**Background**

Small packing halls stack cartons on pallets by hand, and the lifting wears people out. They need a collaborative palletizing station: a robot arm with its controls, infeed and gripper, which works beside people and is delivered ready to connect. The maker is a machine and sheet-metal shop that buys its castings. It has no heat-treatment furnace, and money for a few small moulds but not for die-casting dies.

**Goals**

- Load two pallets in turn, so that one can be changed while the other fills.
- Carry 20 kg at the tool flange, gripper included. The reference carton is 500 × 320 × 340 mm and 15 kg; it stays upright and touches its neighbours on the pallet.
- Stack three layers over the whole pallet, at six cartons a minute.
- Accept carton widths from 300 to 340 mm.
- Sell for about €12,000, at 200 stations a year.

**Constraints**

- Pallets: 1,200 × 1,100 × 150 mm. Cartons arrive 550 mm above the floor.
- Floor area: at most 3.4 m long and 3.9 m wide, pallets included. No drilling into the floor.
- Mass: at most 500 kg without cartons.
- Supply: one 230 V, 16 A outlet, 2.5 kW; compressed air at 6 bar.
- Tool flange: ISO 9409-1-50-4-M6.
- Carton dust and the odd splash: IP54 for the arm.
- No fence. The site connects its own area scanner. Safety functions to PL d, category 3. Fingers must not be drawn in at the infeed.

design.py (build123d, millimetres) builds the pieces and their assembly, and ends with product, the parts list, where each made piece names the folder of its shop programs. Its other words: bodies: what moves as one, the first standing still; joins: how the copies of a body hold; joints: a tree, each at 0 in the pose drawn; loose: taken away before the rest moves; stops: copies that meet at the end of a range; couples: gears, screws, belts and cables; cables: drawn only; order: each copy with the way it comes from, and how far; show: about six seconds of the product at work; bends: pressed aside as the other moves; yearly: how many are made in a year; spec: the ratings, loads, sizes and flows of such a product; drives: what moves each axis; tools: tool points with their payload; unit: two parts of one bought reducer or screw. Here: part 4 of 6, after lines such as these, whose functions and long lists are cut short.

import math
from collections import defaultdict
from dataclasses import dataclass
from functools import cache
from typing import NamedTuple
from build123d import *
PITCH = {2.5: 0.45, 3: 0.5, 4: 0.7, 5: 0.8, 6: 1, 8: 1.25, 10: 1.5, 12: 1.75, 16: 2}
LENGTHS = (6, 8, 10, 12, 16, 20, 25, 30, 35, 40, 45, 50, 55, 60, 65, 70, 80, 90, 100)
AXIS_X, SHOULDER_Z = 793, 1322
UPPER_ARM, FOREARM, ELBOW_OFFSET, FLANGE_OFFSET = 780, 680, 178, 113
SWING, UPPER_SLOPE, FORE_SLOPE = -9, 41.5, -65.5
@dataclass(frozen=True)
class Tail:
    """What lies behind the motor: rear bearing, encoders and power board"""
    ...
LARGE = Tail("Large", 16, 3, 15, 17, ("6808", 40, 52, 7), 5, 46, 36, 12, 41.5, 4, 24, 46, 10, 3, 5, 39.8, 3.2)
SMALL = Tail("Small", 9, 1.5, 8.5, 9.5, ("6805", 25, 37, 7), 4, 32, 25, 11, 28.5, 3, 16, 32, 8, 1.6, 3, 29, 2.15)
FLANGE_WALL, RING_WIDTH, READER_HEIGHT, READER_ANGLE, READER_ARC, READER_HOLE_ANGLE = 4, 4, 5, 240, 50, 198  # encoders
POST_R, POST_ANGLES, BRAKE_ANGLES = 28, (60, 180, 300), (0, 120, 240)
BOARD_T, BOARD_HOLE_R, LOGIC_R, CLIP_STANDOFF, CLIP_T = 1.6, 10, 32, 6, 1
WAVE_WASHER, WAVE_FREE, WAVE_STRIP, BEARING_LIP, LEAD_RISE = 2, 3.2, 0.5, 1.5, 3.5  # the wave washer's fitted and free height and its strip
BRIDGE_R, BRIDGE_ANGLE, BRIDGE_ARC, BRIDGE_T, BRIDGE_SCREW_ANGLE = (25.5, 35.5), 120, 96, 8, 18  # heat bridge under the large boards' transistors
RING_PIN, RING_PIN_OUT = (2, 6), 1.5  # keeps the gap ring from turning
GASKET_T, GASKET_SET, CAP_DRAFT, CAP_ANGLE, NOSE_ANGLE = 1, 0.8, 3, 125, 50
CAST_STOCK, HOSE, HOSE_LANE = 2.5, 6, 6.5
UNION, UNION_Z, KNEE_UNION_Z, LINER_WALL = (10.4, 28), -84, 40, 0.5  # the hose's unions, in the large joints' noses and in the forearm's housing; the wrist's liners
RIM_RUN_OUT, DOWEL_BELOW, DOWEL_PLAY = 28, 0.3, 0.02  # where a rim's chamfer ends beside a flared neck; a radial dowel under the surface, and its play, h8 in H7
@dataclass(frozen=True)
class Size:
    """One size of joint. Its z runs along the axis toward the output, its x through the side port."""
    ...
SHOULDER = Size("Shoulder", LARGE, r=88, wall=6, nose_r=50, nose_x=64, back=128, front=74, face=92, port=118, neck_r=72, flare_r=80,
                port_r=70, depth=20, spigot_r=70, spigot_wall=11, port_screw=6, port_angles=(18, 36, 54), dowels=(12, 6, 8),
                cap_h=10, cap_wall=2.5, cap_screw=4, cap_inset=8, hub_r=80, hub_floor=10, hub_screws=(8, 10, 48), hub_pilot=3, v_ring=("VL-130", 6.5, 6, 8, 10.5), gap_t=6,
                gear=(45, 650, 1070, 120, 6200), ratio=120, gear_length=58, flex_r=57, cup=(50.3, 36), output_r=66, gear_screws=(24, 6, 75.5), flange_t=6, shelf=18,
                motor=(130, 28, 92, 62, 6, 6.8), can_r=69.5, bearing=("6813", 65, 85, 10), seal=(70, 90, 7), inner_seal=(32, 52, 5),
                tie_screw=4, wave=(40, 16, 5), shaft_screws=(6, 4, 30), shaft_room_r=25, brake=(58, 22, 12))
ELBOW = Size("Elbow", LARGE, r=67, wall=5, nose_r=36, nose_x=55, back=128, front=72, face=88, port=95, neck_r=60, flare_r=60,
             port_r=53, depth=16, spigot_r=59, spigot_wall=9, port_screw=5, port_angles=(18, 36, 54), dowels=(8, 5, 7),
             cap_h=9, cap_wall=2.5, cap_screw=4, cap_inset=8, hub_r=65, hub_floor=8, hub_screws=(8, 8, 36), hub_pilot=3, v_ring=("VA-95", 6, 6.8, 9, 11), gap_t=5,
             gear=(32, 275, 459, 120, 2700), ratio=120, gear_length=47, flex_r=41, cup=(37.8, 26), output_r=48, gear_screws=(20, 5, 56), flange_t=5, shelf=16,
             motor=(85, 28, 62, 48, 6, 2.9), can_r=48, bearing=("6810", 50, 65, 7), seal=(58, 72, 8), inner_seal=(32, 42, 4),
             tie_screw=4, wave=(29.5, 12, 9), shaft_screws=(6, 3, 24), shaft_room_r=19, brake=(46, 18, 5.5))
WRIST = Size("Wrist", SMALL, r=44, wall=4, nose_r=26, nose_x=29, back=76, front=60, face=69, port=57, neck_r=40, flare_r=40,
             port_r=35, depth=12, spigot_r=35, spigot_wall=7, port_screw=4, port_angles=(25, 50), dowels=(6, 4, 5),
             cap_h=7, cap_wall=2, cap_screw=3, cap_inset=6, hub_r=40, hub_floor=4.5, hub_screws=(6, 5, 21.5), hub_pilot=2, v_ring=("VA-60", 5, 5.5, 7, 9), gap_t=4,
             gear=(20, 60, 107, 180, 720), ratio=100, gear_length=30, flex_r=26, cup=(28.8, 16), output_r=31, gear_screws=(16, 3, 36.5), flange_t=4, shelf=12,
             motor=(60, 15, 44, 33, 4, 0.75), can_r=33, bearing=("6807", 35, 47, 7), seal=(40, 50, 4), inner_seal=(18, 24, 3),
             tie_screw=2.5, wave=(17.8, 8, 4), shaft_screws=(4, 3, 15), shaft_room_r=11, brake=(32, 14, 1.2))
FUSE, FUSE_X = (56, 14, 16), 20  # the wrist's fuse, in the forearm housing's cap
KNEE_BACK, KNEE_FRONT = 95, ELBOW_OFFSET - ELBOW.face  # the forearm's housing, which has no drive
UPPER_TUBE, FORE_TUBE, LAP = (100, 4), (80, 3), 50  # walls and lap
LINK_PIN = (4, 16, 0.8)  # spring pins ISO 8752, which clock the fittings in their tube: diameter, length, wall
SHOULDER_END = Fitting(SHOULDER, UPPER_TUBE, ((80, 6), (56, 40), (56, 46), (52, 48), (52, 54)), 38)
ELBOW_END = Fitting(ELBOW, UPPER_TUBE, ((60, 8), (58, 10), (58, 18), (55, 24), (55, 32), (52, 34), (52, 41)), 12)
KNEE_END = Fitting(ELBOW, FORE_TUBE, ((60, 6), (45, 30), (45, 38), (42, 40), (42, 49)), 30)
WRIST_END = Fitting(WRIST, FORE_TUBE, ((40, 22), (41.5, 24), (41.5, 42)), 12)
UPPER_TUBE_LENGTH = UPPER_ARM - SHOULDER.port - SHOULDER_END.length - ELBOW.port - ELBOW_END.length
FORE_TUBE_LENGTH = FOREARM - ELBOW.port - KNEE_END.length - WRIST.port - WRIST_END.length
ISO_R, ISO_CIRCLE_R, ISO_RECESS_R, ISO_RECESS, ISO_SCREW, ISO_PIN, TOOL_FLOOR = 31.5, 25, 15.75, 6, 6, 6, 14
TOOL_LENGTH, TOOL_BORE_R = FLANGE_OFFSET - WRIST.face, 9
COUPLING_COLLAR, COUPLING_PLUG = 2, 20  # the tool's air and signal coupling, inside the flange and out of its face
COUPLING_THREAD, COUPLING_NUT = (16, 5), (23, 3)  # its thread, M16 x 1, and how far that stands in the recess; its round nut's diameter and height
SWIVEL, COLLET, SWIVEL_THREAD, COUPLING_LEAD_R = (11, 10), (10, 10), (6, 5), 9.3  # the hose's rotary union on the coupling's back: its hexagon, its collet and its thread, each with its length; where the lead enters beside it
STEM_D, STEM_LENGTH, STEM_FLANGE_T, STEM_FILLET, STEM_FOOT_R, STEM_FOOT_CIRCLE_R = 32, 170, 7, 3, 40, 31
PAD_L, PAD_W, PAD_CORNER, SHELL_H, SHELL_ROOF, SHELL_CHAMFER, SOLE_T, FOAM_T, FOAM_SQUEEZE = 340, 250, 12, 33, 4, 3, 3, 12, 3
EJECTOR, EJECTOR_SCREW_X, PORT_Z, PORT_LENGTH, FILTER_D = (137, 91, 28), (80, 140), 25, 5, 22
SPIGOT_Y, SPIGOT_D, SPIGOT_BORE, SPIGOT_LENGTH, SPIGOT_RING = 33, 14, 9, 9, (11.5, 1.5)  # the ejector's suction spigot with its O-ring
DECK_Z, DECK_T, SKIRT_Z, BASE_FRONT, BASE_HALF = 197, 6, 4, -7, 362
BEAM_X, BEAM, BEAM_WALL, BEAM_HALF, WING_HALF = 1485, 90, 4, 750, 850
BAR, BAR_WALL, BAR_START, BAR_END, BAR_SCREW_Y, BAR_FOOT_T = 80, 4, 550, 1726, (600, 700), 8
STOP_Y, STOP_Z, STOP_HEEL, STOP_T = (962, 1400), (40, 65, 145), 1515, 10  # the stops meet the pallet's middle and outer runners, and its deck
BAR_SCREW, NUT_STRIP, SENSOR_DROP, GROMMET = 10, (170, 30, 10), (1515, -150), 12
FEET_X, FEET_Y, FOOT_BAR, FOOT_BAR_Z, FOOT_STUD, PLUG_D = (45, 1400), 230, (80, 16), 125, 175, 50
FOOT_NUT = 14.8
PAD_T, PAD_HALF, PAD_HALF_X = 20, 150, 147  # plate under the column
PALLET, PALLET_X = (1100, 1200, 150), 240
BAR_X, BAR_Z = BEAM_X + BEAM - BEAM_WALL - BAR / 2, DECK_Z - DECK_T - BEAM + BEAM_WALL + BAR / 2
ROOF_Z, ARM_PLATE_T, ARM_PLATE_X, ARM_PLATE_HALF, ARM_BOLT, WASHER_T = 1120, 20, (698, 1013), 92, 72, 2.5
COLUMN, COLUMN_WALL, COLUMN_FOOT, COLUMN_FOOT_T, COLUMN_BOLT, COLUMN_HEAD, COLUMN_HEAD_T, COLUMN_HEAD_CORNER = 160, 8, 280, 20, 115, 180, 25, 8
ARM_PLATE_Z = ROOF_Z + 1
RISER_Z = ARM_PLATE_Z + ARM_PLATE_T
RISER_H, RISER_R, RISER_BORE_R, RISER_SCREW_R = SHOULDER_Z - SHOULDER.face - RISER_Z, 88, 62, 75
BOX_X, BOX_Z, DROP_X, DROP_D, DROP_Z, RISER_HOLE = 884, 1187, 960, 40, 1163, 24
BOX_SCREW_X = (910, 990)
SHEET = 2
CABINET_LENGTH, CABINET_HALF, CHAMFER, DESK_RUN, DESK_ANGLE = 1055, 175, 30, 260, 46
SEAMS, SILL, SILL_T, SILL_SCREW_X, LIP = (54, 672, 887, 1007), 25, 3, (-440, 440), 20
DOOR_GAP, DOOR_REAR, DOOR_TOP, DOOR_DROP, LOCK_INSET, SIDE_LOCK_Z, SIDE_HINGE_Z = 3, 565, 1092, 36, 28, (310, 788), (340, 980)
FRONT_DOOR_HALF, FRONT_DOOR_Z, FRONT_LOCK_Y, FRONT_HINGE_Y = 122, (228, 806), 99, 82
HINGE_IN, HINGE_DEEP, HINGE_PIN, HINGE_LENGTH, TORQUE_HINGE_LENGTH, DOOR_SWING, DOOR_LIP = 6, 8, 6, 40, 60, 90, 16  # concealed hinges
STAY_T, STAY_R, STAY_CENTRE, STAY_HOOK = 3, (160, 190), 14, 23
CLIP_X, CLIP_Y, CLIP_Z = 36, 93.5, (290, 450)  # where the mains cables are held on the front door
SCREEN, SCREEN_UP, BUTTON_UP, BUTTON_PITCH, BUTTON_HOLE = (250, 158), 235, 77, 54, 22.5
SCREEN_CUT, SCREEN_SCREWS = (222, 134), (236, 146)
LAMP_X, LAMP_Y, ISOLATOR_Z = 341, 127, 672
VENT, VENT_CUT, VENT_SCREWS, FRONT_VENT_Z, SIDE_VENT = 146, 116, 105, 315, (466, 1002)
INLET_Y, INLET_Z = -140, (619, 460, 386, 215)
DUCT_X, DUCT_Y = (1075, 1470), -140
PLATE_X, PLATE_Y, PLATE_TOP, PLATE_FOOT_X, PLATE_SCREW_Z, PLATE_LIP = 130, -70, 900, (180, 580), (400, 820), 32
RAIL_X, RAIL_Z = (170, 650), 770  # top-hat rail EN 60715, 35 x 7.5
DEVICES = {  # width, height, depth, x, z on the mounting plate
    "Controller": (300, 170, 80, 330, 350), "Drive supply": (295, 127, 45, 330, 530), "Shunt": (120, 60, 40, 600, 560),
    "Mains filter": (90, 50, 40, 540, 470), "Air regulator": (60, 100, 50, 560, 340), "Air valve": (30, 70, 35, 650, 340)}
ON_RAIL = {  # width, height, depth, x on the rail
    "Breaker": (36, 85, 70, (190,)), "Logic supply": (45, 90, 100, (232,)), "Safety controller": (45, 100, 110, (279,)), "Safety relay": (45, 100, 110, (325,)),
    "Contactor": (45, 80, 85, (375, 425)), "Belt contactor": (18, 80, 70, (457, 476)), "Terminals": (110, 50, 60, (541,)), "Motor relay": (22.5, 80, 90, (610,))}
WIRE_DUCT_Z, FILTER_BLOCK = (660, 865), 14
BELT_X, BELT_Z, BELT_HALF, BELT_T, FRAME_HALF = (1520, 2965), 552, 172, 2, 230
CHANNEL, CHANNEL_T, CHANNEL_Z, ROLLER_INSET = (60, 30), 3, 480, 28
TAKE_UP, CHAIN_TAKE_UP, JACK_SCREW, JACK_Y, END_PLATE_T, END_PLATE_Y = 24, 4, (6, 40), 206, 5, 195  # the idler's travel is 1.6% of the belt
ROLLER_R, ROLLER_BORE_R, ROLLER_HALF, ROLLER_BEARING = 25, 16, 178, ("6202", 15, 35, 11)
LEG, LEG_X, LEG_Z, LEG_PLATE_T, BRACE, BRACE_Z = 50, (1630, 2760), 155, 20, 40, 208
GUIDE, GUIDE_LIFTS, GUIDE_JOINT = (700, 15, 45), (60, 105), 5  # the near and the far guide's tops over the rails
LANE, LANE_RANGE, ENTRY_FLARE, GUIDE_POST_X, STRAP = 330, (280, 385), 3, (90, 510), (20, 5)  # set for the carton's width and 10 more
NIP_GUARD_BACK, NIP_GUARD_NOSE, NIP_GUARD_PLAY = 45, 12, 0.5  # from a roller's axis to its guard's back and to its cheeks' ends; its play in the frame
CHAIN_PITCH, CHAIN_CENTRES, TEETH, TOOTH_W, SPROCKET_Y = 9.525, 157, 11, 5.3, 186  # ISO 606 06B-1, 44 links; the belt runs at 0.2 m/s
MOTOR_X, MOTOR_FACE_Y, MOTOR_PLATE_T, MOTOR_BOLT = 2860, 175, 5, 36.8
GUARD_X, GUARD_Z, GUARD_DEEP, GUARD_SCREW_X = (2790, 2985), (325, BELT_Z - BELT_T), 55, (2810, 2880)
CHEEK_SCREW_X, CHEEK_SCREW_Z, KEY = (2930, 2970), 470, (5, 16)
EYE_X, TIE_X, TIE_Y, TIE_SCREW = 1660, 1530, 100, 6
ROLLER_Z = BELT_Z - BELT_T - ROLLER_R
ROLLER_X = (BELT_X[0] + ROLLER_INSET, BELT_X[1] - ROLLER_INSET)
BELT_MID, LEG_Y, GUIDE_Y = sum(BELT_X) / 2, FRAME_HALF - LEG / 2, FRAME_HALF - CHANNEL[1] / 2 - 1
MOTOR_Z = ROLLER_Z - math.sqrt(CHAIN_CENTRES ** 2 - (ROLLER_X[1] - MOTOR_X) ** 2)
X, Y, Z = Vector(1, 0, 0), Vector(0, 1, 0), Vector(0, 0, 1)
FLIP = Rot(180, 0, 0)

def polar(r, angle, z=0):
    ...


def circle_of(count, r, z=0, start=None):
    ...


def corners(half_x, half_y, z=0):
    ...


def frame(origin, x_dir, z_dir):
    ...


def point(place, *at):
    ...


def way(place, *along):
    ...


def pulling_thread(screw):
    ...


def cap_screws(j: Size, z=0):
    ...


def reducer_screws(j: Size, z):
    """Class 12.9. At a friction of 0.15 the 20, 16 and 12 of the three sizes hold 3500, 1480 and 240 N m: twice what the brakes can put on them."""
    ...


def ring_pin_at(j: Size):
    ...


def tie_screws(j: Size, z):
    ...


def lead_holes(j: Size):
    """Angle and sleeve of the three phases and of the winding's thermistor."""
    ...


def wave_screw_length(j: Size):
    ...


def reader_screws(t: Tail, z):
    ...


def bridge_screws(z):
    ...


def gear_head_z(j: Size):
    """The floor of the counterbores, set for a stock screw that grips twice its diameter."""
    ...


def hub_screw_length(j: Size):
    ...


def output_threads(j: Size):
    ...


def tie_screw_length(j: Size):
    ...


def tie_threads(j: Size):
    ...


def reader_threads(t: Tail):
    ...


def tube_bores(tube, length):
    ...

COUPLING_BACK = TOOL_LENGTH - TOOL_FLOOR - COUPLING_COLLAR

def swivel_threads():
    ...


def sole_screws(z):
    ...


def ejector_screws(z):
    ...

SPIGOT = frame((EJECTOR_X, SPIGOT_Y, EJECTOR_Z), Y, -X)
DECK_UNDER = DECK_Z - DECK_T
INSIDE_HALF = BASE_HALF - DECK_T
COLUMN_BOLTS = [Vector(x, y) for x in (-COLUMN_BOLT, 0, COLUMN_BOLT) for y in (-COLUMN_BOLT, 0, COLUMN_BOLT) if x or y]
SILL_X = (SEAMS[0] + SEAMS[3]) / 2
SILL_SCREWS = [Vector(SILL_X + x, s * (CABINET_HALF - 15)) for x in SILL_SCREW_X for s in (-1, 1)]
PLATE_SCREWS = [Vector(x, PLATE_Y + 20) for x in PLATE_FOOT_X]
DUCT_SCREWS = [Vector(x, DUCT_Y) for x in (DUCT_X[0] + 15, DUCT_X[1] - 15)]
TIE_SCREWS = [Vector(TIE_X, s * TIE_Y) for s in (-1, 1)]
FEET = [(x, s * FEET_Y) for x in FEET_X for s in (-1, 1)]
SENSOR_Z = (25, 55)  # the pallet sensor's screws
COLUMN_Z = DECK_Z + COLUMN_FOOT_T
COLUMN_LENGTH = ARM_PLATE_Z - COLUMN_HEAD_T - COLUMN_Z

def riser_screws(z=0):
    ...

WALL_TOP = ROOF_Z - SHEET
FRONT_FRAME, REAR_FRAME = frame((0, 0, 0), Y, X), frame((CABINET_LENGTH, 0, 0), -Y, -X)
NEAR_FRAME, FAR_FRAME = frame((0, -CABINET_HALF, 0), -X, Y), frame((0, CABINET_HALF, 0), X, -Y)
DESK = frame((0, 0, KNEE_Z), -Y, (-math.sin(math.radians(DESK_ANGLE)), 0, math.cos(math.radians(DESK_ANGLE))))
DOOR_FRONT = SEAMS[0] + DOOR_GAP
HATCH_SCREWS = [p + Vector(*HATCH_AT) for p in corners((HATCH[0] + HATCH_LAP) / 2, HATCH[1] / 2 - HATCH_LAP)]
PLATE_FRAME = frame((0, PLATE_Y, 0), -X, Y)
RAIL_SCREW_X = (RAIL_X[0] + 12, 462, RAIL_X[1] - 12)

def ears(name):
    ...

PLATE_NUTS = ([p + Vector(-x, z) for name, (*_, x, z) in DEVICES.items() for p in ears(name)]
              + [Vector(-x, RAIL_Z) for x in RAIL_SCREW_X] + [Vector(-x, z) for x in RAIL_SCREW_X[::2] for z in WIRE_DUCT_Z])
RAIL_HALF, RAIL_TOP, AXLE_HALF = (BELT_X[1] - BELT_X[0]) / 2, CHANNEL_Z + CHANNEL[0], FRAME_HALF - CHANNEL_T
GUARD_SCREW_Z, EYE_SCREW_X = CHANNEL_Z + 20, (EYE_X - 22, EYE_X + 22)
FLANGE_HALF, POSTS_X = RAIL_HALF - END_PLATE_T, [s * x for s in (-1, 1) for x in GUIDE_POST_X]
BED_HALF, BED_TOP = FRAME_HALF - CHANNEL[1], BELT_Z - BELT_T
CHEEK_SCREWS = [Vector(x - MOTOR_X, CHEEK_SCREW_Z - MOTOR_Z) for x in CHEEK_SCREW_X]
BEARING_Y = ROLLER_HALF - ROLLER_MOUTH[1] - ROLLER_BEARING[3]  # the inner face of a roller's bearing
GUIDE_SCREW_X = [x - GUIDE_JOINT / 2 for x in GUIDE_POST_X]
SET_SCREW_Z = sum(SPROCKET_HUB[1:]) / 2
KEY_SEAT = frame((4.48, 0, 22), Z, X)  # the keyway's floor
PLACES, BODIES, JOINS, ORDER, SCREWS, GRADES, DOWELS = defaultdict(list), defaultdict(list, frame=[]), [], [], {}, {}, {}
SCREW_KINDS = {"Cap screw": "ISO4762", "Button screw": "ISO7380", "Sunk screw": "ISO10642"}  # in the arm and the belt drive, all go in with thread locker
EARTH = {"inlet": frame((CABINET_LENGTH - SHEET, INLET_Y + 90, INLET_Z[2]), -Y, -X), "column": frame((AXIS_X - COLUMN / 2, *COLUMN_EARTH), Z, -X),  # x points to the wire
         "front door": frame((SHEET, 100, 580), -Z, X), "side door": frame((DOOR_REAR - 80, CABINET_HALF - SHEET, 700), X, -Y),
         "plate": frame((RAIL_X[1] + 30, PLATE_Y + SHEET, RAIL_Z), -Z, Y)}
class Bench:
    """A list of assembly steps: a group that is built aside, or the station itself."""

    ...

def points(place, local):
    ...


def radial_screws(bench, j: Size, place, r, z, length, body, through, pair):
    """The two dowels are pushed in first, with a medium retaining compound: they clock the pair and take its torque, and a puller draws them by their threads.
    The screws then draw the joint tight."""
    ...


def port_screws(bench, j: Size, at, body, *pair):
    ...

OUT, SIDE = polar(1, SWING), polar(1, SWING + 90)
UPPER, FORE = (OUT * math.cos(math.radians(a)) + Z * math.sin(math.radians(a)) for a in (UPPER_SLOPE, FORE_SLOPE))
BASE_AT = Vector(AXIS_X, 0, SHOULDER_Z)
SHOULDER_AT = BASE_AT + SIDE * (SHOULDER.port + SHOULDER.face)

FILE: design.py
ELBOW_AT = SHOULDER_AT + UPPER * UPPER_ARM
KNEE_AT = ELBOW_AT - SIDE * ELBOW_OFFSET
PITCH_AT = KNEE_AT + FORE * FOREARM
TURN_AT = PITCH_AT + SIDE * (WRIST.port + WRIST.face)
ROLL_AT = TURN_AT + OUT * (WRIST.port + WRIST.face)
KNEE_FRAME, FLANGE = frame(KNEE_AT, FORE, SIDE), frame(ROLL_AT - Z * FLANGE_OFFSET, X, -Z)


class Joint(NamedTuple):
    name: str
    size: Size
    at: Location  # of its housing
    across: Vector  # direction of the next link's first radial dowel
    housed: str  # the body of its housing
    driven: str  # the body of its output
    axis: Vector
    limits: tuple

    rotor = property(lambda a: a.name + " rotor")
    output = property(lambda a: frame(a.at.position, a.across, way(a.at, Z)))
    inverted = property(lambda a: a.size is SHOULDER)  # the output stands toward the base


UPRIGHT, BENT = 90 - UPPER_SLOPE, UPPER_SLOPE - FORE_SLOPE
# The ranges are the arm's own; on this station the safety controller's zones also keep it off cabinet and conveyor
JOINTS = [Joint("base", SHOULDER, frame(BASE_AT, SIDE, -Z), Y, "turret", "frame", Z, (-175 - SWING, 175 - SWING)),
          Joint("shoulder", SHOULDER, frame(SHOULDER_AT, UPPER, -SIDE), OUT, "upper arm", "turret", SIDE, (-175 - UPRIGHT, 175 - UPRIGHT)),
          Joint("elbow", ELBOW, frame(ELBOW_AT, -UPPER, -SIDE), way(KNEE_FRAME, Y), "upper arm", "forearm", SIDE, (-150 - BENT, 150 - BENT)),
          Joint("wrist pitch", WRIST, frame(PITCH_AT, -FORE, SIDE), Z, "forearm", "wrist 1", SIDE, (-180 - FORE_SLOPE, 180 - FORE_SLOPE)),
          Joint("wrist turn", WRIST, frame(TURN_AT, -SIDE, OUT), SIDE, "wrist 1", "wrist 2", OUT, (-180, 180)),
          Joint("tool roll", WRIST, frame(ROLL_AT, -OUT, -Z), X, "wrist 2", "tool", -Z, (-180, 180))]
PARTS = {}  # the copies of each joint that the product names


def build_joint(a: Joint):
    j, t, at = a.size, a.size.tail, a.at
    front, back, big, tail = way(at, Z), way(at, -Z), j.name + " ", t.name + " "
    level = lambda z: at * Pos(0, 0, z)
    reach = j.front - j.post_z + 20

    flange = Bench(a.name + " front flange", a.housed)
    plate = flange.put(big + "front flange", at)
    outer, inner = flange.bearing(big + "front inner ring", big + "front outer ring", level(j.bearing_z), back, a.rotor)

    motor = Bench(a.name + " motor housing", a.housed)
    can = motor.put(big + "motor housing", at)
    motor.put(tail + "wave washer", level(j.brake_z + BEARING_LIP), front, 70)
    mouth = min(j.can_r - 0.3, (j.can_r + j.motor[0] / 2 + FLANGE_WALL) / 2)  # a sleeve sits midway in a thick wall
    for out, size in ((polar(1, angle), size) for angle, size in lead_holes(j)):
        motor.put(size.name + " lead sleeve", at * frame(out * mouth + Z * (j.wall_z + LEAD_RISE), Z, -out), way(at, out), 10, glue=[can])
    winding = motor.put(big + "stator", at, front, 70, glue=[can])

    encoder, seat = Bench(a.name + " encoder flange", a.housed), level(j.encoder_z)
    cup = encoder.put(tail + "encoder flange", seat)
    encoder.put(tail + "tube bush", seat, back, 20, press=[cup])
    encoder.put("Small lead sleeve", seat * Pos(polar((t.ring_r + t.rim_r) / 2, READER_HOLE_ANGLE, -t.height)), back, 10, glue=[cup])
    encoder.put(tail + "motor reader", seat, front, 20)
    encoder.put(tail + "output reader", seat, back, 20)
    encoder.screw("Cap screw", 2.5, 12, points(seat, reader_screws(t, -t.height - READER_HEIGHT)), back)

    spindle = Bench(a.name + " rotor shaft", a.rotor)
    shaft = spindle.put(big + "rotor shaft", at)
    spindle.put(big + "inner seal", at, front, 20, press=[shaft])

    drive = Bench(a.name + " cartridge", a.housed)
    drive.take(spindle)
    drive.take(flange, back, reach)
    drive.put(big + "rotor spacer", at, back, reach, a.rotor, glue=[shaft])
    magnets = drive.put(big + "rotor", at, back, reach, a.rotor, glue=[shaft])
    _, rear_inner = drive.bearing(tail + "rear inner ring", tail + "rear outer ring", level(j.rear_z), back, a.rotor, 60)
    drive.take(motor, back, reach)
    drive.put(big + "shaft seal", at, front, 30, press=[plate])  # in plain sight, once both bearings centre the shaft
    wave = drive.put(big + "wave generator", at, front, 20, a.rotor)
    count, d, r = j.shaft_screws
    drive.screw("Cap screw", d, wave_screw_length(j), points(at, circle_of(count, r, j.wave_z + j.wave[1])), front, a.rotor)
    case, spline = drive.step([drive.place(big + "reducer case", at), drive.place(big + "flexspline", a.output, a.driven)], front, 40)
    drive.screw("Cap screw", j.tie_screw, tie_screw_length(j), points(at, tie_screws(j, j.shelf_z)), back)
    drive.put("Ring pin", at * Pos(ring_pin_at(j) + Z * (RING_PIN_OUT - RING_PIN[1])), front, 10, press=[case])
    splined = drive.put(big + "brake hub", at, back, 40, a.rotor)
    drive.step([drive.place(big + "brake", at), drive.place(big + "brake disc", at, a.rotor)], back, 40)
    drive.put(tail + "motor ring", level(j.encoder_z - 1), back, 20, a.rotor, glue=[shaft])
    drive.take(encoder, back, 30)
    length = next(n for n in LENGTHS if n >= t.height + j.brake[1] + 1.2 * t.screw)
    drive.screw("Cap screw", t.screw, length, points(at, [polar(t.screw_r, angle, j.post_z) for angle in BRAKE_ANGLES]), back)
    JOINS.extend([[outer, plate, "glue"], *[[hub, shaft, "press"] for hub in (inner, rear_inner, splined)]])  # the rear outer ring floats on its wave washer

    output = Bench(a.name + " output", a.driven)
    centre = output.put(big + "hub", a.output)
    tube = output.put(big + "output tube", a.output, back, 30, glue=[centre])
    if t is SMALL:
        output.put("Tube liner", a.output, front, reach + j.depth, press=[tube])

    joint = Bench(a.name + " joint", a.housed)
    shell = joint.put(big + "housing", at)
    joint.take(drive, front, reach)
    d = j.gear_screws[1]
    joint.screw("Cap screw", d, round(gear_head_z(j) - j.shelf_z + 2 * d), points(at, reducer_screws(j, gear_head_z(j))), front, grade=12.9)
    joint.put(big + "gap ring", at, front, 20, press=[shell])
    joint.put(big + "rubber ring", a.output, front, 20, a.driven)
    joint.take(output, front, reach)
    count, d, r = j.hub_screws
    joint.put_all(big + "hub washer", [a.output * Pos(p) for p in circle_of(count, r, j.output_z + j.hub_floor)], front, 40, a.driven)
    joint.screw("Cap screw", d, hub_screw_length(j), points(a.output, circle_of(count, r, j.output_z + j.hub_floor + j.hub_washer_t)), front, a.driven, grade=12.9)
    joint.put(tail + "output ring", level(j.post_z - 1), back, 70, a.driven, glue=[tube])
    if t is LARGE:
        bridge = joint.put("Heat bridge", under := level(j.post_z - BRIDGE_T), back, 70)
        joint.screw("Sunk screw", 3, 12, points(under, bridge_screws(0)), back)
        joint.put("Thermal pad", under, back, 70, glue=[bridge])
    posts = lambda z: [at * Pos(polar(POST_R, angle, z)) * FLIP for angle in POST_ANGLES]
    joint.put_all(tail + "board standoff", posts(j.post_z), back, 70)
    power = joint.put(tail + "power board", level(j.power_z) * FLIP, back, 70)
    joint.put_all(tail + "board standoff", posts(j.power_z - BOARD_T), back, 70)
    joint.put("Logic board", level(j.logic_z) * FLIP, back, 70)
    joint.put_all("Clip standoff", posts(j.logic_z - BOARD_T), back, 70)
    joint.put("Cable plate", level(j.clip_z) * FLIP, back, 70)
    joint.screw("Button screw", 3, 5, [p.position for p in posts(j.clip_z - CLIP_T)], back)
    PARTS[a.name] = dict(stator=winding, rotor=magnets, wave=wave, spline=spline, power=power, housing=shell, hub=centre)
    return joint


def nose_x(j: Size):
    return j.port - j.depth - 5.5


FUSE_AT = KNEE_FRAME * Pos(FUSE_X, 0, ELBOW.cap_wall - ELBOW.cap_h - GASKET_SET - KNEE_BACK)
UNIONS = [*[(a.housed, a.at * Pos(nose_x(a.size), HOSE_LANE, UNION_Z)) for a in JOINTS if a.size.tail is LARGE], ("forearm", KNEE_FRAME * Pos(0, HOSE_LANE, KNEE_UNION_Z))]


def close_housing(bench, j: Size, at, back, body, fused=False):
    out, seat = way(at, -Z), at * Pos(0, 0, -back) * FLIP
    bench.put(j.name + " gasket", seat, out, 20, body)
    if fused:
        lid = Bench("fused cap", body)
        plate = lid.put(j.name + " cap", seat * Pos(0, 0, GASKET_SET))
        lid.put("Wrist fuse", FUSE_AT, -out, 20, glue=[plate])
        bench.take(lid, out, 30)
    else:
        bench.put(j.name + " cap", seat * Pos(0, 0, GASKET_SET), out, 20, body)
    bench.screw("Button screw", j.cap_screw, 12 if j.cap_screw == 4 else 8, points(seat, cap_screws(j, GASKET_SET + j.cap_wall)), out, body)


def build_link(name, body, start, along, ends, tube, length):
    """Two fittings bonded into a tube, and pinned before the glue sets; ends are (piece, fitting, direction of its first radial dowel)."""
    link, ((first, near, near_x), (last, far, far_x)) = Bench(name, body), ends
    begin = start + along * (near.size.port + near.length)
    pipe = link.put(tube, at := frame(begin, near_x, along))
    PARTS[name] = (link.put(first, frame(begin - along * near.length, near_x, along), -along, LAP + 5, glue=[pipe]),
                   link.put(last, frame(begin + along * (length + far.length), far_x, -along), along, LAP + 5, glue=[pipe]))
    for b in tube_bores(near.tube, length):
        link.put("Link pin", at * Plane(b.at + b.along * DOWEL_BELOW, x_dir=Z, z_dir=-b.along).location, way(at, -b.along), LINK_PIN[1] + 2, press=[pipe])
    return link


def build_gripper(station):
    """The coupling's plug goes in with its hose and lead, and the stem slides over them; their ends are plugged into the ejector last, through the hand hole."""
    plate, top, ejector = Bench("vacuum plate", "tool"), FLANGE * Pos(0, 0, STEM_LENGTH), Bench("ejector", "tool")
    shell = plate.put("Gripper shell", top)
    sole = plate.put("Gripper sole", top * Pos(0, 0, SHELL_H), -Z, 20, glue=[shell])  # a flange sealant that stays soft, and parts once the screws are out
    plate.screw("Sunk screw", 4, 12, points(top, sole_screws(SHELL_H + SOLE_T)), -Z)
    plate.put("Foam pad", top * Pos(0, 0, SHELL_H + SOLE_T), -Z, 20, glue=[sole])
    ejector.put("Ejector", top)
    ejector.put("Spigot ring", top * SPIGOT * Pos(0, 0, SPIGOT_LENGTH / 2), -X, 10)
    plate.take(ejector, X, EJECTOR[0] + 2 * SPIGOT_LENGTH)
    plate.screw("Sunk screw", 4, 12, points(top, ejector_screws(SHELL_H + SOLE_T)), -Z)
    station.put("Tool pin", FLANGE * Pos(ISO_CIRCLE_R, 0, -6), -Z, 20, "tool", press=["Tool flange-1"])
    station.put("Stem", FLANGE, -Z, 2 * COUPLING_PLUG, "tool")
    station.screw("Cap screw", ISO_SCREW, 20, points(FLANGE, circle_of(4, ISO_CIRCLE_R, STEM_FLANGE_T)), -Z, "tool")
    station.take(plate, -Z, 20)
    station.screw("Button screw", 6, 16, points(top, circle_of(4, STEM_FOOT_CIRCLE_R, -STEM_FLANGE_T)), Z, "tool", grade=10.9)


def build_arm(station):
    base, shoulder, elbow, pitch, turn, roll = JOINTS
    riser, under = Bench("riser"), Pos(AXIS_X, 0, ARM_PLATE_Z)
    riser.put("Arm plate", under)
    barrel = riser.put("Riser", Pos(AXIS_X, 0, RISER_Z), Z, 20)
    riser.put("Riser sleeve", frame((AXIS_X + RISER_BORE_R - 2, 0, DROP_Z), Y, X), X, 40, glue=[barrel])
    riser.screw("Sunk screw", 10, 40, points(under, riser_screws()), -Z)
    station.take(riser, Z, 30)
    station.put_all("Plate washer", [under * Pos(p) for p in corners(ARM_BOLT, ARM_BOLT, ARM_PLATE_T)], Z, 10)
    station.screw("Cap screw", 12, 35, points(under, corners(ARM_BOLT, ARM_BOLT, ARM_PLATE_T + WASHER_T)), Z)
    station.put("Cable box", Pos(0, 0, BOX_Z) * FLIP, Z, 70)
    for s in (-1, 1):
        station.screw("Button screw", 4, 10, [(x, s * (ARM_PLATE_HALF + SHEET), ARM_PLATE_Z + ARM_PLATE_T / 2) for x in BOX_SCREW_X], Y * s)
    housing_of, hub_of = (lambda a, part=part: PARTS[a.name][part] for part in ("housing", "hub"))

    def hub_screws(a, r, length, body, socket):
        j = a.size
        radial_screws(station, j, a.output, r, j.face + j.depth / 2, length, body, r - j.spigot_r + j.spigot_wall, (hub_of(a), socket))

    station.take(build_joint(base), Z, 40)
    hub_screws(base, RISER_R, 30, "frame", barrel)
    station.take(build_joint(shoulder), SIDE, 40)
    port_screws(station, SHOULDER, base.at, "turret", housing_of(base), hub_of(shoulder))
    ends = ("Shoulder fitting", SHOULDER_END, way(shoulder.at, Y)), ("Elbow fitting", ELBOW_END, way(elbow.at, Y))
    station.take(build_link("upper link", "upper arm", SHOULDER_AT, UPPER, ends, "Upper tube", UPPER_TUBE_LENGTH), UPPER, 40)
    port_screws(station, SHOULDER, shoulder.at, "upper arm", housing_of(shoulder), PARTS["upper link"][0])
    station.take(build_joint(elbow), UPPER, 40)
    port_screws(station, ELBOW, elbow.at, "upper arm", housing_of(elbow), PARTS["upper link"][1])
    knee = station.put("Forearm housing", KNEE_FRAME, -SIDE, 40, "forearm")
    hub_screws(elbow, ELBOW.r, 16, "forearm", knee)
    ends = ("Forearm fitting", KNEE_END, way(KNEE_FRAME, Y)), ("Wrist fitting", WRIST_END, way(pitch.at, Y))
    station.take(build_link("lower link", "forearm", KNEE_AT, FORE, ends, "Forearm tube", FORE_TUBE_LENGTH), FORE, 40)
    port_screws(station, ELBOW, KNEE_FRAME, "forearm", knee, PARTS["lower link"][0])
    spigot = PARTS["lower link"][1]
    for a, come in ((pitch, FORE), (turn, SIDE), (roll, OUT)):
        station.take(build_joint(a), come, 30)
        port_screws(station, WRIST, a.at, a.housed, housing_of(a), spigot)
        spigot = hub_of(a)
    tool = Bench("tool flange", "tool")
    face = tool.put("Tool flange", at := FLANGE * Pos(0, 0, -TOOL_LENGTH))
    tool.put("Tool coupling", at, Z, 70)
    tool.put("Coupling nut", FLANGE * Pos(0, 0, -ISO_RECESS), -Z, 2 * COUPLING_PLUG)
    swivel = at * Pos(0, 0, COUPLING_BACK)
    tool.step([tool.place("Swivel body", swivel), tool.place("Swivel collet", swivel, roll.housed)], Z, 50)
    station.take(tool, -Z, 30)
    hub_screws(roll, WRIST.flare_r, 12, "tool", face)
    for body, place in UNIONS:
        station.put("Hose union", place, way(place, -Z), KNEE_BACK + 2 * KNEE_UNION_Z, body)
    for a in JOINTS:
        close_housing(station, a.size, a.at, a.size.back, a.housed)
    close_housing(station, ELBOW, KNEE_FRAME, KNEE_BACK, "forearm", fused=True)
    build_gripper(station)


def stand_on_feet(bench, places, plate_z):
    """Each with its lock nut under the plate."""
    for x, y in places:
        foot = Bench(f"foot {len(PLACES['Levelling foot']) + 1}")
        foot.put("Levelling foot", Pos(x, y, 0))
        foot.put("Foot nut", Pos(x, y, plate_z - FOOT_NUT), Z, FOOT_STUD)
        bench.take(foot, -Z, 70)


def build_base(station):
    """MIG fillet welds throughout."""
    base = Bench("base")
    deck = base.put("Deck", Pos(0, 0, DECK_UNDER))
    sides = [base.put("Base side", frame((0, y, 0), X, -Y), -Z, 30, weld=[deck]) for y in (-INSIDE_HALF, BASE_HALF)]
    pad = base.put("Column pad", Pos(AXIS_X, 0, DECK_UNDER - PAD_T), -Z, 200, weld=[deck])
    for k, x in enumerate((BASE_FRONT, AXIS_X - PAD_HALF_X - DECK_T, AXIS_X + PAD_HALF_X, BEAM_X - DECK_T)):
        web = base.put("Base web", frame((x, 0, 0), Y, X), -Z, 200, weld=[deck, *sides, *[pad] * (k in (1, 2))])
    for x in FEET_X:
        base.put("Foot bar", Pos(x, 0, FOOT_BAR_Z), -Z, 200, weld=sides)
    beam = base.put("Cross beam", frame((BEAM_X + BEAM / 2, BEAM_HALF, DECK_UNDER - BEAM / 2), X, -Y), -Z, 200, weld=[web])
    base.put("Beam cover", Pos(0, 0, DECK_UNDER) * Rot(0, 0, -90), Z, 30, weld=[deck, beam])
    base.put("Tube grommet", Pos(*SENSOR_DROP, DECK_UNDER), Z, 20, snap=[beam])
    base.put_all("Levelling foot", [Pos(x, y, 0) for x, y in FEET], -Z, 70)
    base.put_all("Foot nut", [Pos(x, y, FOOT_BAR_Z + FOOT_BAR[1]) for x, y in FEET], Z, 60)
    for x, y in FEET:
        base.put("Deck plug", Pos(x, y, DECK_Z), Z, 20, snap=[deck])
    station.take(base)
    for s in (-1, 1):
        bar, leg_y = Bench(f"bar {'near' if s < 0 else 'far'}"), s * (BAR_END - BAR / 2)
        tube = bar.put("Bar", frame((BAR_X, s * BAR_START, BAR_Z), X, Y * s))
        bar.put("Nut strip", frame((BAR_X + BAR / 2 - BAR_WALL - NUT_STRIP[2], s * BAR_START, BAR_Z), Y * s, X), Y * -s, NUT_STRIP[0] + 10, weld=[tube])
        leg = bar.put("Bar leg", frame((BAR_X, leg_y, BAR_FOOT_T), X * s, Z), Y * s, 30, weld=[tube])
        bar.put("Bar foot", Pos(BAR_X, leg_y, 0), -Z, 30, weld=[leg])
        for y in STOP_Y:
            bar.put("Pallet stop", frame((0, s * y + STOP_T / 2, 0), X, -Y), -X, 30, weld=[tube])
        lining, = bar.put_all("Tube grommet", [frame((BAR_X, s * (BAR_END - BAR + BAR_WALL), BAR_Z), X, Y * s)], Y * s, 20, then=[Z * BAR])
        JOINS.append([lining, leg, "snap"])
        bar.put("Tube plug", Pos(BAR_X, leg_y, BAR_Z + BAR / 2), Z, 30, press=[leg])
        bar.put("Pallet sensor", frame((BAR_X, s * (BAR_END - BAR), sum(SENSOR_Z) / 2), X, Y * -s), Y * -s, 30)
        bar.screw("Cap screw", 4, 25, [(BAR_X, s * (BAR_END - BAR - 21), z) for z in SENSOR_Z], Y * -s, clear=20)
        station.take(bar, Y * s, BEAM_HALF - BAR_START + 20)
        station.screw("Cap screw", BAR_SCREW, 20, [(BEAM_X + BEAM, s * y, BAR_Z) for y in BAR_SCREW_Y], X)
    column = Bench("column")
    tube = column.put("Column", Pos(AXIS_X, 0, COLUMN_Z))
    column.put("Column foot", Pos(AXIS_X, 0, DECK_Z), -Z, 30, weld=[tube])
    column.put("Column head", Pos(AXIS_X, 0, COLUMN_Z + COLUMN_LENGTH), Z, 30, weld=[tube])
    column.put("Earth washer", EARTH["column"], -X, 10)
    column.put("Earth lug", EARTH["column"] * Pos(0, 0, 1.6), -X, 10)
    column.screw("Cap screw", 6, 10, [point(EARTH["column"], 0, 0, 2.4)], -X)
    station.take(column, Z, 30)
    station.screw("Cap screw", 12, 45, points(Pos(AXIS_X, 0, COLUMN_Z), COLUMN_BOLTS), Z)


ON_PLATE = PLATE_FRAME * Pos(0, 0, SHEET)


def build_electrics(station):
    plate = Bench("mounting plate")
    sheet = plate.put("Mounting plate", PLATE_FRAME)
    plate.clinch(4, points(PLATE_FRAME, PLATE_NUTS), -Y, sheet)
    plate.stud("plate", sheet)
    plate.lug("plate")
    for name, (*_, x, z) in DEVICES.items():
        at = ON_PLATE * Pos(-x, z)
        plate.step([plate.place(part, at) for part in [name] + ["Filter terminals"] * (name == "Mains filter")], Y, 20)
        plate.screw("Cap screw", 4, 8, points(at * Pos(0, 0, 2), ears(name)), Y)
    rail = plate.put("Top hat rail", ON_PLATE * Pos(-sum(RAIL_X) / 2, RAIL_Z), Y, 20)
    plate.screw("Cap screw", 4, 6, points(ON_PLATE, [(-x, RAIL_Z, 1) for x in RAIL_SCREW_X]), Y)
    for z in WIRE_DUCT_Z:
        plate.put("Wire duct", ON_PLATE * Pos(-sum(RAIL_X) / 2, z), Y, 20)
        plate.screw("Cap screw", 4, 8, points(ON_PLATE, [(-x, z, 2) for x in RAIL_SCREW_X[::2]]), Y)
    station.take(plate, -X, 30)
    station.screw("Cap screw", 6, 10, [p + Z * (DECK_Z + SHEET) for p in PLATE_SCREWS], Z)
    station.screw("Cap screw", 6, 10, [(AXIS_X - COLUMN / 2 - SHEET, PLATE_Y + 20, z) for z in PLATE_SCREW_Z], -X)
    for name, (*_, xs) in ON_RAIL.items():
        for x in xs:
            station.put(name, ON_PLATE * Pos(-x, RAIL_Z), Y, 20, snap=[rail])


class Door(NamedTuple):
    name: str
    at: Location
    hinges: list
    stay: Location
    locks: list  # z into the cabinet, x toward the frame
    hinge: str
    plug: str

DOORS = [Door("Side door", FAR_FRAME, [frame((DOOR_REAR - HINGE_IN, CABINET_HALF - HINGE_DEEP, z), -X, -Z) for z in SIDE_HINGE_Z],
              frame((DOOR_REAR - HINGE_IN, CABINET_HALF - HINGE_DEEP, DOOR_TOP - SHEET - STAY_T), -X, Z),
              [frame((DOOR_FRONT + LOCK_INSET, CABINET_HALF, z), -X, -Y) for z in SIDE_LOCK_Z], "Hinge", "Lock plug"),
         Door("Front door", FRONT_FRAME, [frame((HINGE_DEEP, s * FRONT_HINGE_Y, FRONT_DOOR_Z[0] + HINGE_IN), Z, -Y) for s in (-1, 1)],
              frame((HINGE_DEEP, FRONT_DOOR_HALF - SHEET - STAY_T, FRONT_DOOR_Z[0] + HINGE_IN), Z, Y),
              [frame((0, s * FRONT_LOCK_Y, FRONT_DOOR_Z[1] - LOCK_INSET), Z, X) for s in (-1, 1)], "Torque hinge", "Front lock plug")]
BUTTONS = [(name, DESK * Pos(k * BUTTON_PITCH, BUTTON_UP)) for k, name in enumerate(["Selector", *["Push button"] * 3, "Stop button"], -2)]
LAMPS = [Pos(LAMP_X, s * LAMP_Y, ROOF_Z) for s in (-1, 1)]
INLETS = [(name, frame((CABINET_LENGTH, INLET_Y, z), Y, X)) for name, z in zip(("Air inlet", "Round connector", "Mains inlet", "Cable gland"), INLET_Z)]
ISOLATOR, FRONT_VENT = frame((0, 0, ISOLATOR_Z), -Y, -X), frame((0, 0, FRONT_VENT_Z), -Y, -X)


def fit_in_panel(bench, name, at, body=None):
    bench.put(name, at, way(at, Z), 70, body)
    inboard = [[0, -at.position.Y, 0]] * (at.position.X == CABINET_LENGTH)  # past the sill
    bench.step([bench.place("Panel nut", at * Pos(0, 0, -SHEET) * FLIP, body)], path=[list(way(at, -Z) * 50), *inboard])


def build_cabinet(station):
    """Stitch-welded from inside; the butt seams are TIG welded and ground."""
    box = Bench("cabinet")
    front = box.put("Cabinet front", FRONT_FRAME)
    sills = [box.put("Sill", frame((SILL_X, s * CABINET_HALF, DECK_Z), X * -s, Z), X, 30, weld=[front]) for s in (-1, 1)]
    near = [front]
    for name in ("Side panel", "Column panel", "Corner panel"):
        near.append(box.put(name, NEAR_FRAME, -Y, 30, weld=[sills[0], near[-1]]))
    far = box.put("Door panel", FAR_FRAME, Y, 30, weld=[sills[1], front])
    rear = box.put("Cabinet rear", REAR_FRAME, X, 30, weld=[near[-1], far])
    roof = box.put("Cabinet roof", Pos(0, 0, ROOF_Z) * FLIP, Z, 30, weld=[*near, far, rear])
    box.clinch(4, points(FAR_FRAME * Pos(0, 0, SHEET), HATCH_SCREWS), -Y, far)
    box.stud("inlet", rear)
    for door, panel in zip(DOORS, (far, front)):
        body, inward = door.name.lower(), way(door.at, Z)
        strikes = [box.put("Door strike", lock * Pos(0, 0, SHEET), inward, 80, weld=[front]) for lock in door.locks]
        wing = Bench(body + " leaf", body)
        leaf = wing.put(door.name, door.at)
        stay = wing.put("Door stay", door.stay, inward, 30, weld=[leaf])
        wing.stud(body, leaf)
        box.take(wing, path=[list(-inward * (STAY_R[0] - 20)), list(way(door.stay, -Z) * STAY_HOOK), list(-inward * 80)])  # hooked in behind the frame
        hinges = [box.step([box.place(door.hinge + " bracket", at), box.place(door.hinge + " leaf", at, body)], inward, 40) for at in door.hinges]
        for fixed, moving in hinges:
            JOINS.extend([[fixed, panel, "weld"], [moving, leaf, "weld"]])
        PARTS[body] = dict(leaf=leaf, panel=panel, strike=strikes[0], stay=stay, hinge=[moving, fixed], cams=[], swung=[leaf, *[m for _, m in hinges]])
    box.put("Roof grommet", Pos(DROP_X, 0, ROOF_Z), Z, 20, snap=[roof])
    box.lug("inlet")
    for door in DOORS:
        body, inward = door.name.lower(), way(door.at, Z)
        PARTS[body]["seal"] = box.put(door.name + " seal", door.at, -inward, 20, glue=[PARTS[body]["panel"]])
        box.lug(body, body)
        for k, at in enumerate(door.locks, 1):
            lock = f"{body} lock {k}"
            PARTS[lock] = box.step([box.place("Lock barrel", at, body), box.place(door.plug, at, lock)], -inward, 30)
            box.put("Lock nut", at * Pos(0, 0, SHEET), inward, 30, body)
            PARTS[body]["cams"].append(box.put("Lock cam", at, inward, 80, lock))
            box.put("Cam washer", at * Pos(0, 0, 14.3), inward, 20, lock)
            box.screw("Cap screw", 4, 8, [point(at, 0, 0, 15.3)], inward, lock)
    for name, at in BUTTONS + INLETS + [("Lamp base", at) for at in LAMPS]:
        fit_in_panel(box, name, at)
    box.put_all("Lamp dome", LAMPS, Z, 30)
    box.put("Touch screen", screen := DESK * Pos(0, SCREEN_UP), way(DESK, Z), 50)
    box.screw("Cap screw", 3, 6, points(screen, corners(SCREEN_SCREWS[0] / 2, SCREEN_SCREWS[1] / 2, -SHEET)), way(DESK, -Z), clear=40, then=(X * 300, -Z * ROOF_Z))
    fit_in_panel(box, "Isolator plate", ISOLATOR, "front door")
    box.put("Isolator knob", ISOLATOR, -X, 30, "front door")
    box.put("Isolator contacts", ISOLATOR, X, 30, "front door")
    box.put("Front vent", FRONT_VENT, -X, 20, "front door")
    box.put_all("Fan", [FRONT_VENT * Pos(0, 0, -SHEET) * FLIP], X, 60, "front door", [-Z * FRONT_VENT_Z])
    box.screw("Cap screw", 4, 45, points(FRONT_VENT, corners(VENT_SCREWS / 2, VENT_SCREWS / 2, -SHEET - 38)), X, "front door")
    for at in [(SHEET, s * CLIP_Y, z) for s in (-1, 1) for z in CLIP_Z]:
        clip, = box.put_all("Cable clip", [frame(at, Y, X)], X, 60, "front door", [-Z * at[2]])
        JOINS.append([clip, PARTS["front door"]["leaf"], "glue"])
    box.put("Side vent", vent := frame((SIDE_VENT[0], -CABINET_HALF, SIDE_VENT[1]), X, -Y), -Y, 20)
    box.screw("Cap screw", 4, 6, points(vent, corners(VENT_SCREWS / 2, VENT_SCREWS / 2, -SHEET)), Y, clear=60)
    station.take(box, Z, ROOF_Z - DECK_Z + 20)
    station.screw("Cap screw", 6, 10, [p + Z * (DECK_Z + SILL_T) for p in SILL_SCREWS], Z)
    station.put("Roof seal", Pos(AXIS_X, 0, WALL_TOP), Z, 20, glue=[roof])
    station.put("Service hatch", hatch := FAR_FRAME * Pos(0, 0, -SHEET), Y, 20)
    station.screw("Button screw", 4, 8, points(hatch, HATCH_SCREWS), Y)
    station.put("Floor duct", Pos(sum(DUCT_X) / 2, DUCT_Y, DECK_Z), Z, 20)
    station.screw("Button screw", 5, 10, [p + Z * (DECK_Z + 3) for p in DUCT_SCREWS], Z)


MOTOR = frame((MOTOR_X, MOTOR_FACE_Y, MOTOR_Z), -Z, Y)
MOTOR_PLATE = frame((MOTOR_X, MOTOR_FACE_Y + MOTOR_PLATE_T, MOTOR_Z), X, -Y)
ROLLERS = [frame((x, 0, ROLLER_Z), X, Y) for x in ROLLER_X]


def build_conveyor(station):
    belt, legs = Bench("conveyor"), {}
    for x in LEG_X:
        end = Bench(f"trestle {len(legs) // 2 + 1}")
        legs[x, -1] = end.put("Conveyor leg", Pos(x, -LEG_Y, LEG_Z))
        braces = [end.put("Cross brace", frame((x, LEG / 2 - LEG_Y, z), X, Y), Y, 30, weld=[legs[x, -1]]) for z in (BRACE_Z, CHANNEL_Z - BRACE / 2 - 5)]
        legs[x, 1] = end.put("Conveyor leg", Pos(x, LEG_Y, LEG_Z), Y, 30, weld=braces)
        for s in (-1, 1):
            end.put("Leg plate", Pos(x, s * LEG_Y, LEG_Z - LEG_PLATE_T), -Z, 30, weld=[legs[x, s]])
        if x == LEG_X[0]:
            end.put("Conveyor tie", Pos(0, 0, DECK_Z), -X, 30, weld=braces[:1])
        else:
            end.put("Motor plate", MOTOR_PLATE, -Y, 30, weld=[legs[x, 1]])
        belt.take(end, X, 30)
        if x == LEG_X[0]:
            stretchers = {s: belt.put("Stretcher", frame((x + LEG / 2, s * LEG_Y, BRACE_Z), Y, X), X, 30, weld=[legs[x, s]]) for s in (-1, 1)}
    JOINS.extend([stretchers[s], legs[LEG_X[1], s], "weld"] for s in (-1, 1))
    rails = []
    for s in (-1, 1):
        side = Bench(f"{'near' if s < 0 else 'far'} rail")
        rails.append(rail := side.put("Conveyor rail", frame((BELT_MID, s * FRAME_HALF, 0), X * s, Y * -s)))
        side.clinch(6, [(BELT_MID + x, s * GUIDE_Y, RAIL_TOP - CHANNEL_T) for x in POSTS_X], -Z, rail)
        if s > 0:
            side.clinch(5, [(x, GUIDE_Y, RAIL_TOP - CHANNEL_T) for x in EYE_SCREW_X], -Z, rail)
            side.put("Chain baffle", frame((GUARD_X[0], 0, 0), Y, X), -Y, 50, weld=[rail])
            side.clinch(4, [(x, AXLE_HALF, GUARD_SCREW_Z) for x in GUARD_SCREW_X], -Y, rail)
        belt.take(side, Z, 30)
        JOINS.extend([rail, legs[x, s], "weld"] for x in LEG_X)
    belt.put("Conveyor bed", Pos(0, 0, BED_TOP) * FLIP, Z, 60, weld=rails)
    stand_on_feet(belt, [(x, s * LEG_Y) for x in LEG_X for s in (-1, 1)], LEG_Z - LEG_PLATE_T)
    for name, at, come in zip(("Idler roller", "Drive roller"), ROLLERS, (-X, X)):
        roller = Bench(name.lower(), name.lower())
        tube = roller.put(name, at)
        axle = roller.put("Roller axle", at, Y, 2 * AXLE_HALF, "frame")
        for s in (-1, 1):
            outer, inner = roller.bearing("Roller inner ring", "Roller outer ring", at * Pos(0, 0, s * BEARING_Y - ROLLER_BEARING[3] * (s < 0)), Y * s, "frame", 80)
            JOINS.extend([[outer, tube, "press"], [inner, axle, "press"]])
        if come == -X:
            roller.put("Nip guard", frame(at.position + X * NIP_GUARD_BACK, -Y, -X), X, NIP_GUARD_BACK, "frame")
        else:  # the sprocket goes on first, since the guard's far end stands beyond it
            roller.put("Roller sprocket", at * Pos(0, 0, SPROCKET_Y), Y, 70, press=[tube])
            roller.put("Drive nip guard", frame(at.position - X * NIP_GUARD_BACK, Y, X), -Z, 2 * ROLLER_R, "frame")
        for s in (-1, 1):
            roller.put("Axle spacer", frame(point(at, 0, 0, s * (BEARING_Y + ROLLER_BEARING[3])), X, Y * s), Y * s, 70, "frame")
        belt.take(roller, come, 80)
        end = BELT_MID + come.X * RAIL_HALF
        for s in (-1, 1):
            belt.put("End plate", frame((end - END_PLATE_T * (come.X * s > 0) * come.X, 0, 0), Y * s, X * s), come, 20)
            belt.put("Jack screw", frame((end, s * JACK_Y, ROLLER_Z), Y, come), come, JACK_SCREW[1] + 2)
            belt.screw("Button screw", 8, 12, [point(at, 0, 0, s * FRAME_HALF)], Y * s)
    belt.step([belt.place("Belt", Pos(sum(ROLLER_X) / 2, 0, ROLLER_Z))], in_place="threaded")  # its lacing isn't drawn
    belt.step([belt.place("Gearmotor", MOTOR), belt.place("Gearmotor shaft", MOTOR, "belt motor")], -Y, 50)
    belt.screw("Sunk screw", 6, 16, points(MOTOR, corners(MOTOR_BOLT, MOTOR_BOLT, MOTOR_PLATE_T)), Y)
    belt.put("Shaft key", MOTOR * KEY_SEAT, -Z, 10, "belt motor")
    belt.put("Motor sprocket", wheel := MOTOR * Pos(0, 0, SPROCKET_Y - MOTOR_FACE_Y), Y, 40, "belt motor")
    belt.put("Set screw", wheel * frame((KEY_SEAT.position.X + KEY[0] + 6, 0, SET_SCREW_Z), Y, X), -Z, 20, "belt motor")
    belt.step([belt.place("Chain", frame(wheel.position, (ROLLER_X[1] - MOTOR_X, 0, ROLLER_Z - MOTOR_Z), Y))], in_place="opened")  # at its connecting link
    belt.put("Guard cheek", cheek := MOTOR_PLATE * Pos(0, 0, MOTOR_PLATE_T), X, 80)
    belt.screw("Button screw", 4, 8, points(cheek * Pos(0, 0, SHEET), CHEEK_SCREWS), -Y)
    belt.put("Chain guard", frame((0, FRAME_HALF + SHEET, 0), X, -Y), Y, 70)
    belt.screw("Button screw", 4, 8, [(x, FRAME_HALF + SHEET, GUARD_SCREW_Z) for x in GUARD_SCREW_X], Y)
    belt.put("Carton sensor", Pos(EYE_X, GUIDE_Y, RAIL_TOP), Z, 20)
    belt.screw("Cap screw", 5, 10, [(x, GUIDE_Y, RAIL_TOP + 3) for x in EYE_SCREW_X], Z)
    for s, post, lift in zip((-1, 1), ("Near guide post", "Far guide post"), GUIDE_LIFTS):
        top = RAIL_TOP + lift
        belt.put_all(post, [Pos(BELT_MID + x, s * GUIDE_Y, RAIL_TOP) for x in POSTS_X], Z, 20)
        for name, along in (("pick", -X), ("entry", polar(1, s * ENTRY_FLARE))):
            guide = Bench(f"{post.split()[0].lower()} {name} guide")
            guide.put("Guide", at := frame(Vector(BELT_MID, s * (LANE + GUIDE[1]) / 2, top - GUIDE[2]) + along * GUIDE_JOINT / 2, along, Z))
            posts = [Vector(BELT_MID + math.copysign(x, along.X), s * GUIDE_Y, top) for x in GUIDE_POST_X]
            hooks = points(at, [(x, 0, GUIDE[2]) for x in GUIDE_SCREW_X])
            guide.put_all("Guide strap", [frame(hook, to - hook, Z) for hook, to in zip(hooks, posts)], Z, 10)
            guide.screw("Sunk screw", 5, 50, [p - Z * GUIDE[2] for p in hooks], -Z)
            belt.take(guide, Z, 60)
            belt.screw("Cap screw", 6, 12, [p + Z * STRAP[1] for p in posts], Z)
    station.take(belt, X, 150)
    station.screw("Cap screw", TIE_SCREW, 12, [p + Z * (DECK_Z + DECK_T) for p in TIE_SCREWS], Z)


# Each welded group is powder coated before its screws, rubber and fittings go in.
STATION = Bench()
build_base(STATION)
build_electrics(STATION)
build_cabinet(STATION)
build_conveyor(STATION)
build_arm(STATION)
CARTON_TOP = FLANGE * Pos(0, 0, STEM_LENGTH + SHELL_H + SOLE_T + FOAM_T - FOAM_SQUEEZE)
STATION.put("Carton", CARTON_TOP, X, 600, "tool")
BAYS = {name: Vector(PALLET_X + PALLET[0] / 2, s * (BASE_HALF + PALLET[1] / 2), 0) for name, s in (("near pallet", -1), ("far pallet", 1))}
for bay, centre in BAYS.items():
    STATION.put("Pallet", Pos(centre), -X, 200, bay)


# ======== The product

SILVER, WHITE, BLACK, MATT, LIGHT = "#d9d9d6 paint", "#e6e6e2 paint", "#2e2e2c paint", "#232323 paint", "#dcdcda paint"


def made(material, finish, *names, **more):
    return {n: {"folder": n.lower().replace(" ", "_"), "material": material, "finish": finish, **more} for n in names}


def unit(name, material, finish, grams, **more):
    return {"bought": name, "material": material, "finish": finish, "grams": grams, **more}


def female(bores):
    return [{"male": False, "d": b.d, "pitch": PITCH[b.d], "from": list(b.at), "to": list(b.at + b.along * b.depth)} for b in bores]


def thread(male, d, pitch, z0, z1):
    return {"male": male, "d": d, "pitch": pitch, "from": [0, 0, z0], "to": [0, 0, z1]}


def bearing_pieces(prefix, bearing):
    number, bore, outside, width = bearing
    name, grams = f"ball bearing {number}, {bore} x {outside} x {width}, shielded", 0.0041 * (outside ** 2 - bore ** 2) * width
    return {prefix + " inner ring": unit(name, "bearing steel", "ground steel", round(0.35 * grams)), prefix + " outer ring": unit(name, "bearing steel", "ground steel", round(0.65 * grams))}


def standoff_piece(length, d=3, material="brass", finish="brass"):
    return unit(f"male-female hexagon standoff M{d} x {length} + {2 * d}", material, finish, round(0.018 * d * d * length + 0.4, 1),
                threads=[thread(True, d, PITCH[d], 0, -2 * d), thread(False, d, PITCH[d], length, length - 2 * d + 1)])


def joint_pieces(j: Size):
    n, (size, _, peak, speed, grams), (outside, stack, gap, bore, _, torque) = j.name + " ", j.gear, j.motor
    gear = f"strain wave reducer, high-torque hollow unit {size} with crossed roller bearing, {j.ratio} to 1, peak {peak} N m"
    motor = f"frameless torque motor {outside} x {stack}, bore {bore}, 48 V, {torque} N m, {speed * j.ratio // 6} rpm, with thermistor"
    stop = f"spring-applied brake {j.brake[2]} N m, 48 V, {2 * j.brake[0]} x {j.brake[1]}"
    return {**made("aluminium A356", SILVER, n + "housing"), **made("PC-ABS", "#9b9b98 plastic", n + "cap"), **made("rubber NBR", "grey rubber", n + "gasket"),
            **made("aluminium 6061-T6", "aluminium", n + "hub", n + "front flange", n + "motor housing", n + "rotor spacer"), **made("acetal (POM)", "white plastic", n + "gap ring"),
            **made("alloy steel 42CrMo4", "steel", n + "rotor shaft"), **made("steel C45", "steel", n + "output tube"),
            n + "hub washer": unit(f"hardened flat washer ISO 7089 for M{j.hub_screws[1]}, 300 HV", "steel", "blackened steel", round(0.0036 * j.hub_screws[1] ** 3, 1)),
            n + "reducer case": unit(gear, "alloy steel", "grey steel", round(0.55 * grams), threads=female(tie_threads(j))),
            n + "flexspline": unit(gear, "alloy steel", "bright steel", round(0.35 * grams), threads=female(output_threads(j))),
            n + "wave generator": unit(gear, "alloy steel", "blackened steel", round(0.1 * grams)),
            n + "stator": unit(motor, "laminated silicon steel, copper", "copper", round(0.0062 * (outside ** 2 - gap ** 2) * stack)),
            n + "rotor": unit(motor, "steel ring with neodymium magnets", "nickel", round(0.0058 * (gap ** 2 - bore ** 2) * stack)),
            n + "brake": unit(stop, "steel", "zinc steel", round(0.012 * j.brake[0] ** 2 * j.brake[1])),
            n + "brake disc": unit(stop, "steel with friction lining", "dark grey steel", round(0.025 * j.tail.screw_r ** 2)),
            n + "brake hub": unit(stop, "steel", "steel", round(0.06 * j.tail.bearing[1] * j.brake[1])),
            **{n + name: unit("rotary shaft seal {} x {} x {}, type A, nbr".format(*seal), "rubber", "black rubber", round(seal[0] * seal[2] / 25))
               for name, seal in (("shaft seal", j.seal), ("inner seal", j.inner_seal))},
            n + "rubber ring": unit("V-ring axial lip seal {0}, nbr, {4} wide when free".format(*j.v_ring), "rubber", "black rubber", round(j.output_r / 6)), **bearing_pieces(n + "front", j.bearing)}


def tail_pieces(t: Tail):
    n, size = t.name + " ", 2 * t.ring_r
    turns, angle = f"magnetic encoder ring and reader {size}, incremental, 5 V", f"magnetic encoder ring and reader {size}, absolute 19 bit, 5 V"
    return {**made("aluminium 6061-T6", "aluminium", n + "encoder flange"), **made("FR4", "green", n + "power board"), **bearing_pieces(n + "rear", t.bearing),
            n + "motor ring": unit(turns, "steel", "dark grey steel", t.ring_r), n + "motor reader": unit(turns, "PBT", "black plastic", 4, threads=female(reader_threads(t))),
            n + "output ring": unit(angle, "steel", "dark grey steel", t.ring_r), n + "output reader": unit(angle, "PBT", "black plastic", 4),
            n + "tube bush": unit(f"plain bush {2 * t.tube_seat_r:g} x {2 * t.bush_r:g} x {FLANGE_WALL}", "sintered bronze", "bronze", round(t.bush_r / 4)),
            n + "lead sleeve": unit(f"silicone sleeve {t.sleeve} x {FLANGE_WALL}", "silicone", "white rubber", 0.1),
            n + "wave washer": unit(f"wave washer for a bearing of {t.bearing[2]}, {t.waves} waves, strip {WAVE_STRIP}, {WAVE_FREE} high when free", "spring steel", "blackened steel", round(0.02 * t.bearing[2], 1), flexible=True), n + "board standoff": standoff_piece(t.standoff)}


M22 = [thread(True, 22, 1, 0, -14)]
TORQUE_HINGE = "concealed weld-on torque hinge 60, 5 N m, 105 degrees"
LOCK, HINGE, MAIN_SWITCH, LAMP = "wing cam lock 16 x 12, cam 30", "concealed weld-on hinge 40, 105 degrees", "main isolator 25 A, 2-pole, red on yellow, 22 mm", "signal lamp 22 mm, 24 V 1 W"
GEARMOTOR, FILTER, ROTARY_UNION = "gear motor 230 V 120 W, 18 to 1, 75 rpm", "mains filter 250 V 16 A", "rotary push-in union M6 for 6 mm hose, 10 bar, 500 rpm"
PIECES = {
    **joint_pieces(SHOULDER), **joint_pieces(ELBOW), **joint_pieces(WRIST), **tail_pieces(LARGE), **tail_pieces(SMALL),
    **made("aluminium A356", SILVER, "Forearm housing"), **made("FR4", "green", "Logic board"), **made("stainless steel 304", "stainless steel", "Cable plate"),
    **made("aluminium 6061-T6", "aluminium", "Shoulder fitting", "Elbow fitting", "Forearm fitting", "Wrist fitting", "Tool flange", "Drive roller"),
    **made("aluminium 6061-T6", "aluminium", "Idler roller", folder="drive_roller"), **made("aluminium 5052-H32", "aluminium", "Heat bridge"), **made("mild steel S235", "zinc steel", "Guide strap"),
    **made("aluminium 6061-T6", MATT, "Upper tube", "Forearm tube", "Riser", "Stem", "Gripper shell"),
    **made("aluminium 5052-H32", MATT, "Gripper sole"), **made("foam", "dark grey foam", "Foam pad"), **made("HDPE", "#a5e6a0 plastic", "Guide"),
    **made("mild steel S235", BLACK, "Deck", "Base side", "Base web", "Column pad", "Foot bar", "Cross beam", "Beam cover", "Column", "Column foot", "Column head", "Arm plate"),
    **made("mild steel S235", "#8f8f8b paint", "Bar", "Nut strip", "Bar leg", "Bar foot", "Pallet stop"), **made("steel DC01", BLACK, "Cable box"),
    **made("steel DC01", WHITE, "Cabinet front", "Cabinet rear", "Cabinet roof", "Side panel", "Column panel", "Corner panel", "Door panel", "Side door", "Front door", "Door strike", "Service hatch"),
    **made("mild steel S235", WHITE, "Sill", "Door stay"), **made("galvanised steel DX51D", "zinc steel", "Mounting plate"), **made("steel DC01", LIGHT, "Conveyor bed", "Chain guard", "Guard cheek", "Chain baffle", "Nip guard", "Drive nip guard"),
    **made("mild steel S235", LIGHT, "Conveyor rail", "Conveyor leg", "Cross brace", "Stretcher", "Leg plate", "Conveyor tie", "Motor plate", "End plate"), **made("steel C45", "zinc steel", "Roller axle"),
    **{name: {"bought": f"{SCREW_KINDS[kind]} M{d}x{length} {GRADES[name]}"} for name, (kind, d, length) in SCREWS.items()},
    **{name: unit(f"pull-out dowel pin {d} h8 x {length}, tapped M{puller}", "stainless steel 303", "stainless steel", round(0.005 * d * d * length, 1), threads=female(pulling_thread(puller)))
       for name, (d, length, puller) in DOWELS.items()}, "Jack screw": {"bought": "ISO4017 M{}x{}".format(*JACK_SCREW)},
    "Link pin": unit("slotted spring pin ISO 8752 4 x 16, heavy duty, 11.24 kN", "spring steel", "blackened steel", 0.9),
    "Thermal pad": unit("thermal gap pad 2.5 thick, 6 W/mK, cut to shape", "silicone", "grey rubber", 4),
    "Tool coupling": unit("hybrid panel socket with its plug, one 6 mm air line and 5 contacts, 24 V, 10 bar", "aluminium", "black paint", 22,
                          threads=[thread(True, COUPLING_THREAD[0], 1, TOOL_LENGTH - ISO_RECESS - 2, TOOL_LENGTH - ISO_RECESS + COUPLING_THREAD[1]), *female(swivel_threads())]),
    "Swivel body": unit(ROTARY_UNION, "brass", "nickel", 6, threads=[thread(True, SWIVEL_THREAD[0], PITCH[SWIVEL_THREAD[0]], 0, SWIVEL_THREAD[1])]), "Swivel collet": unit(ROTARY_UNION, "brass", "nickel", 4),
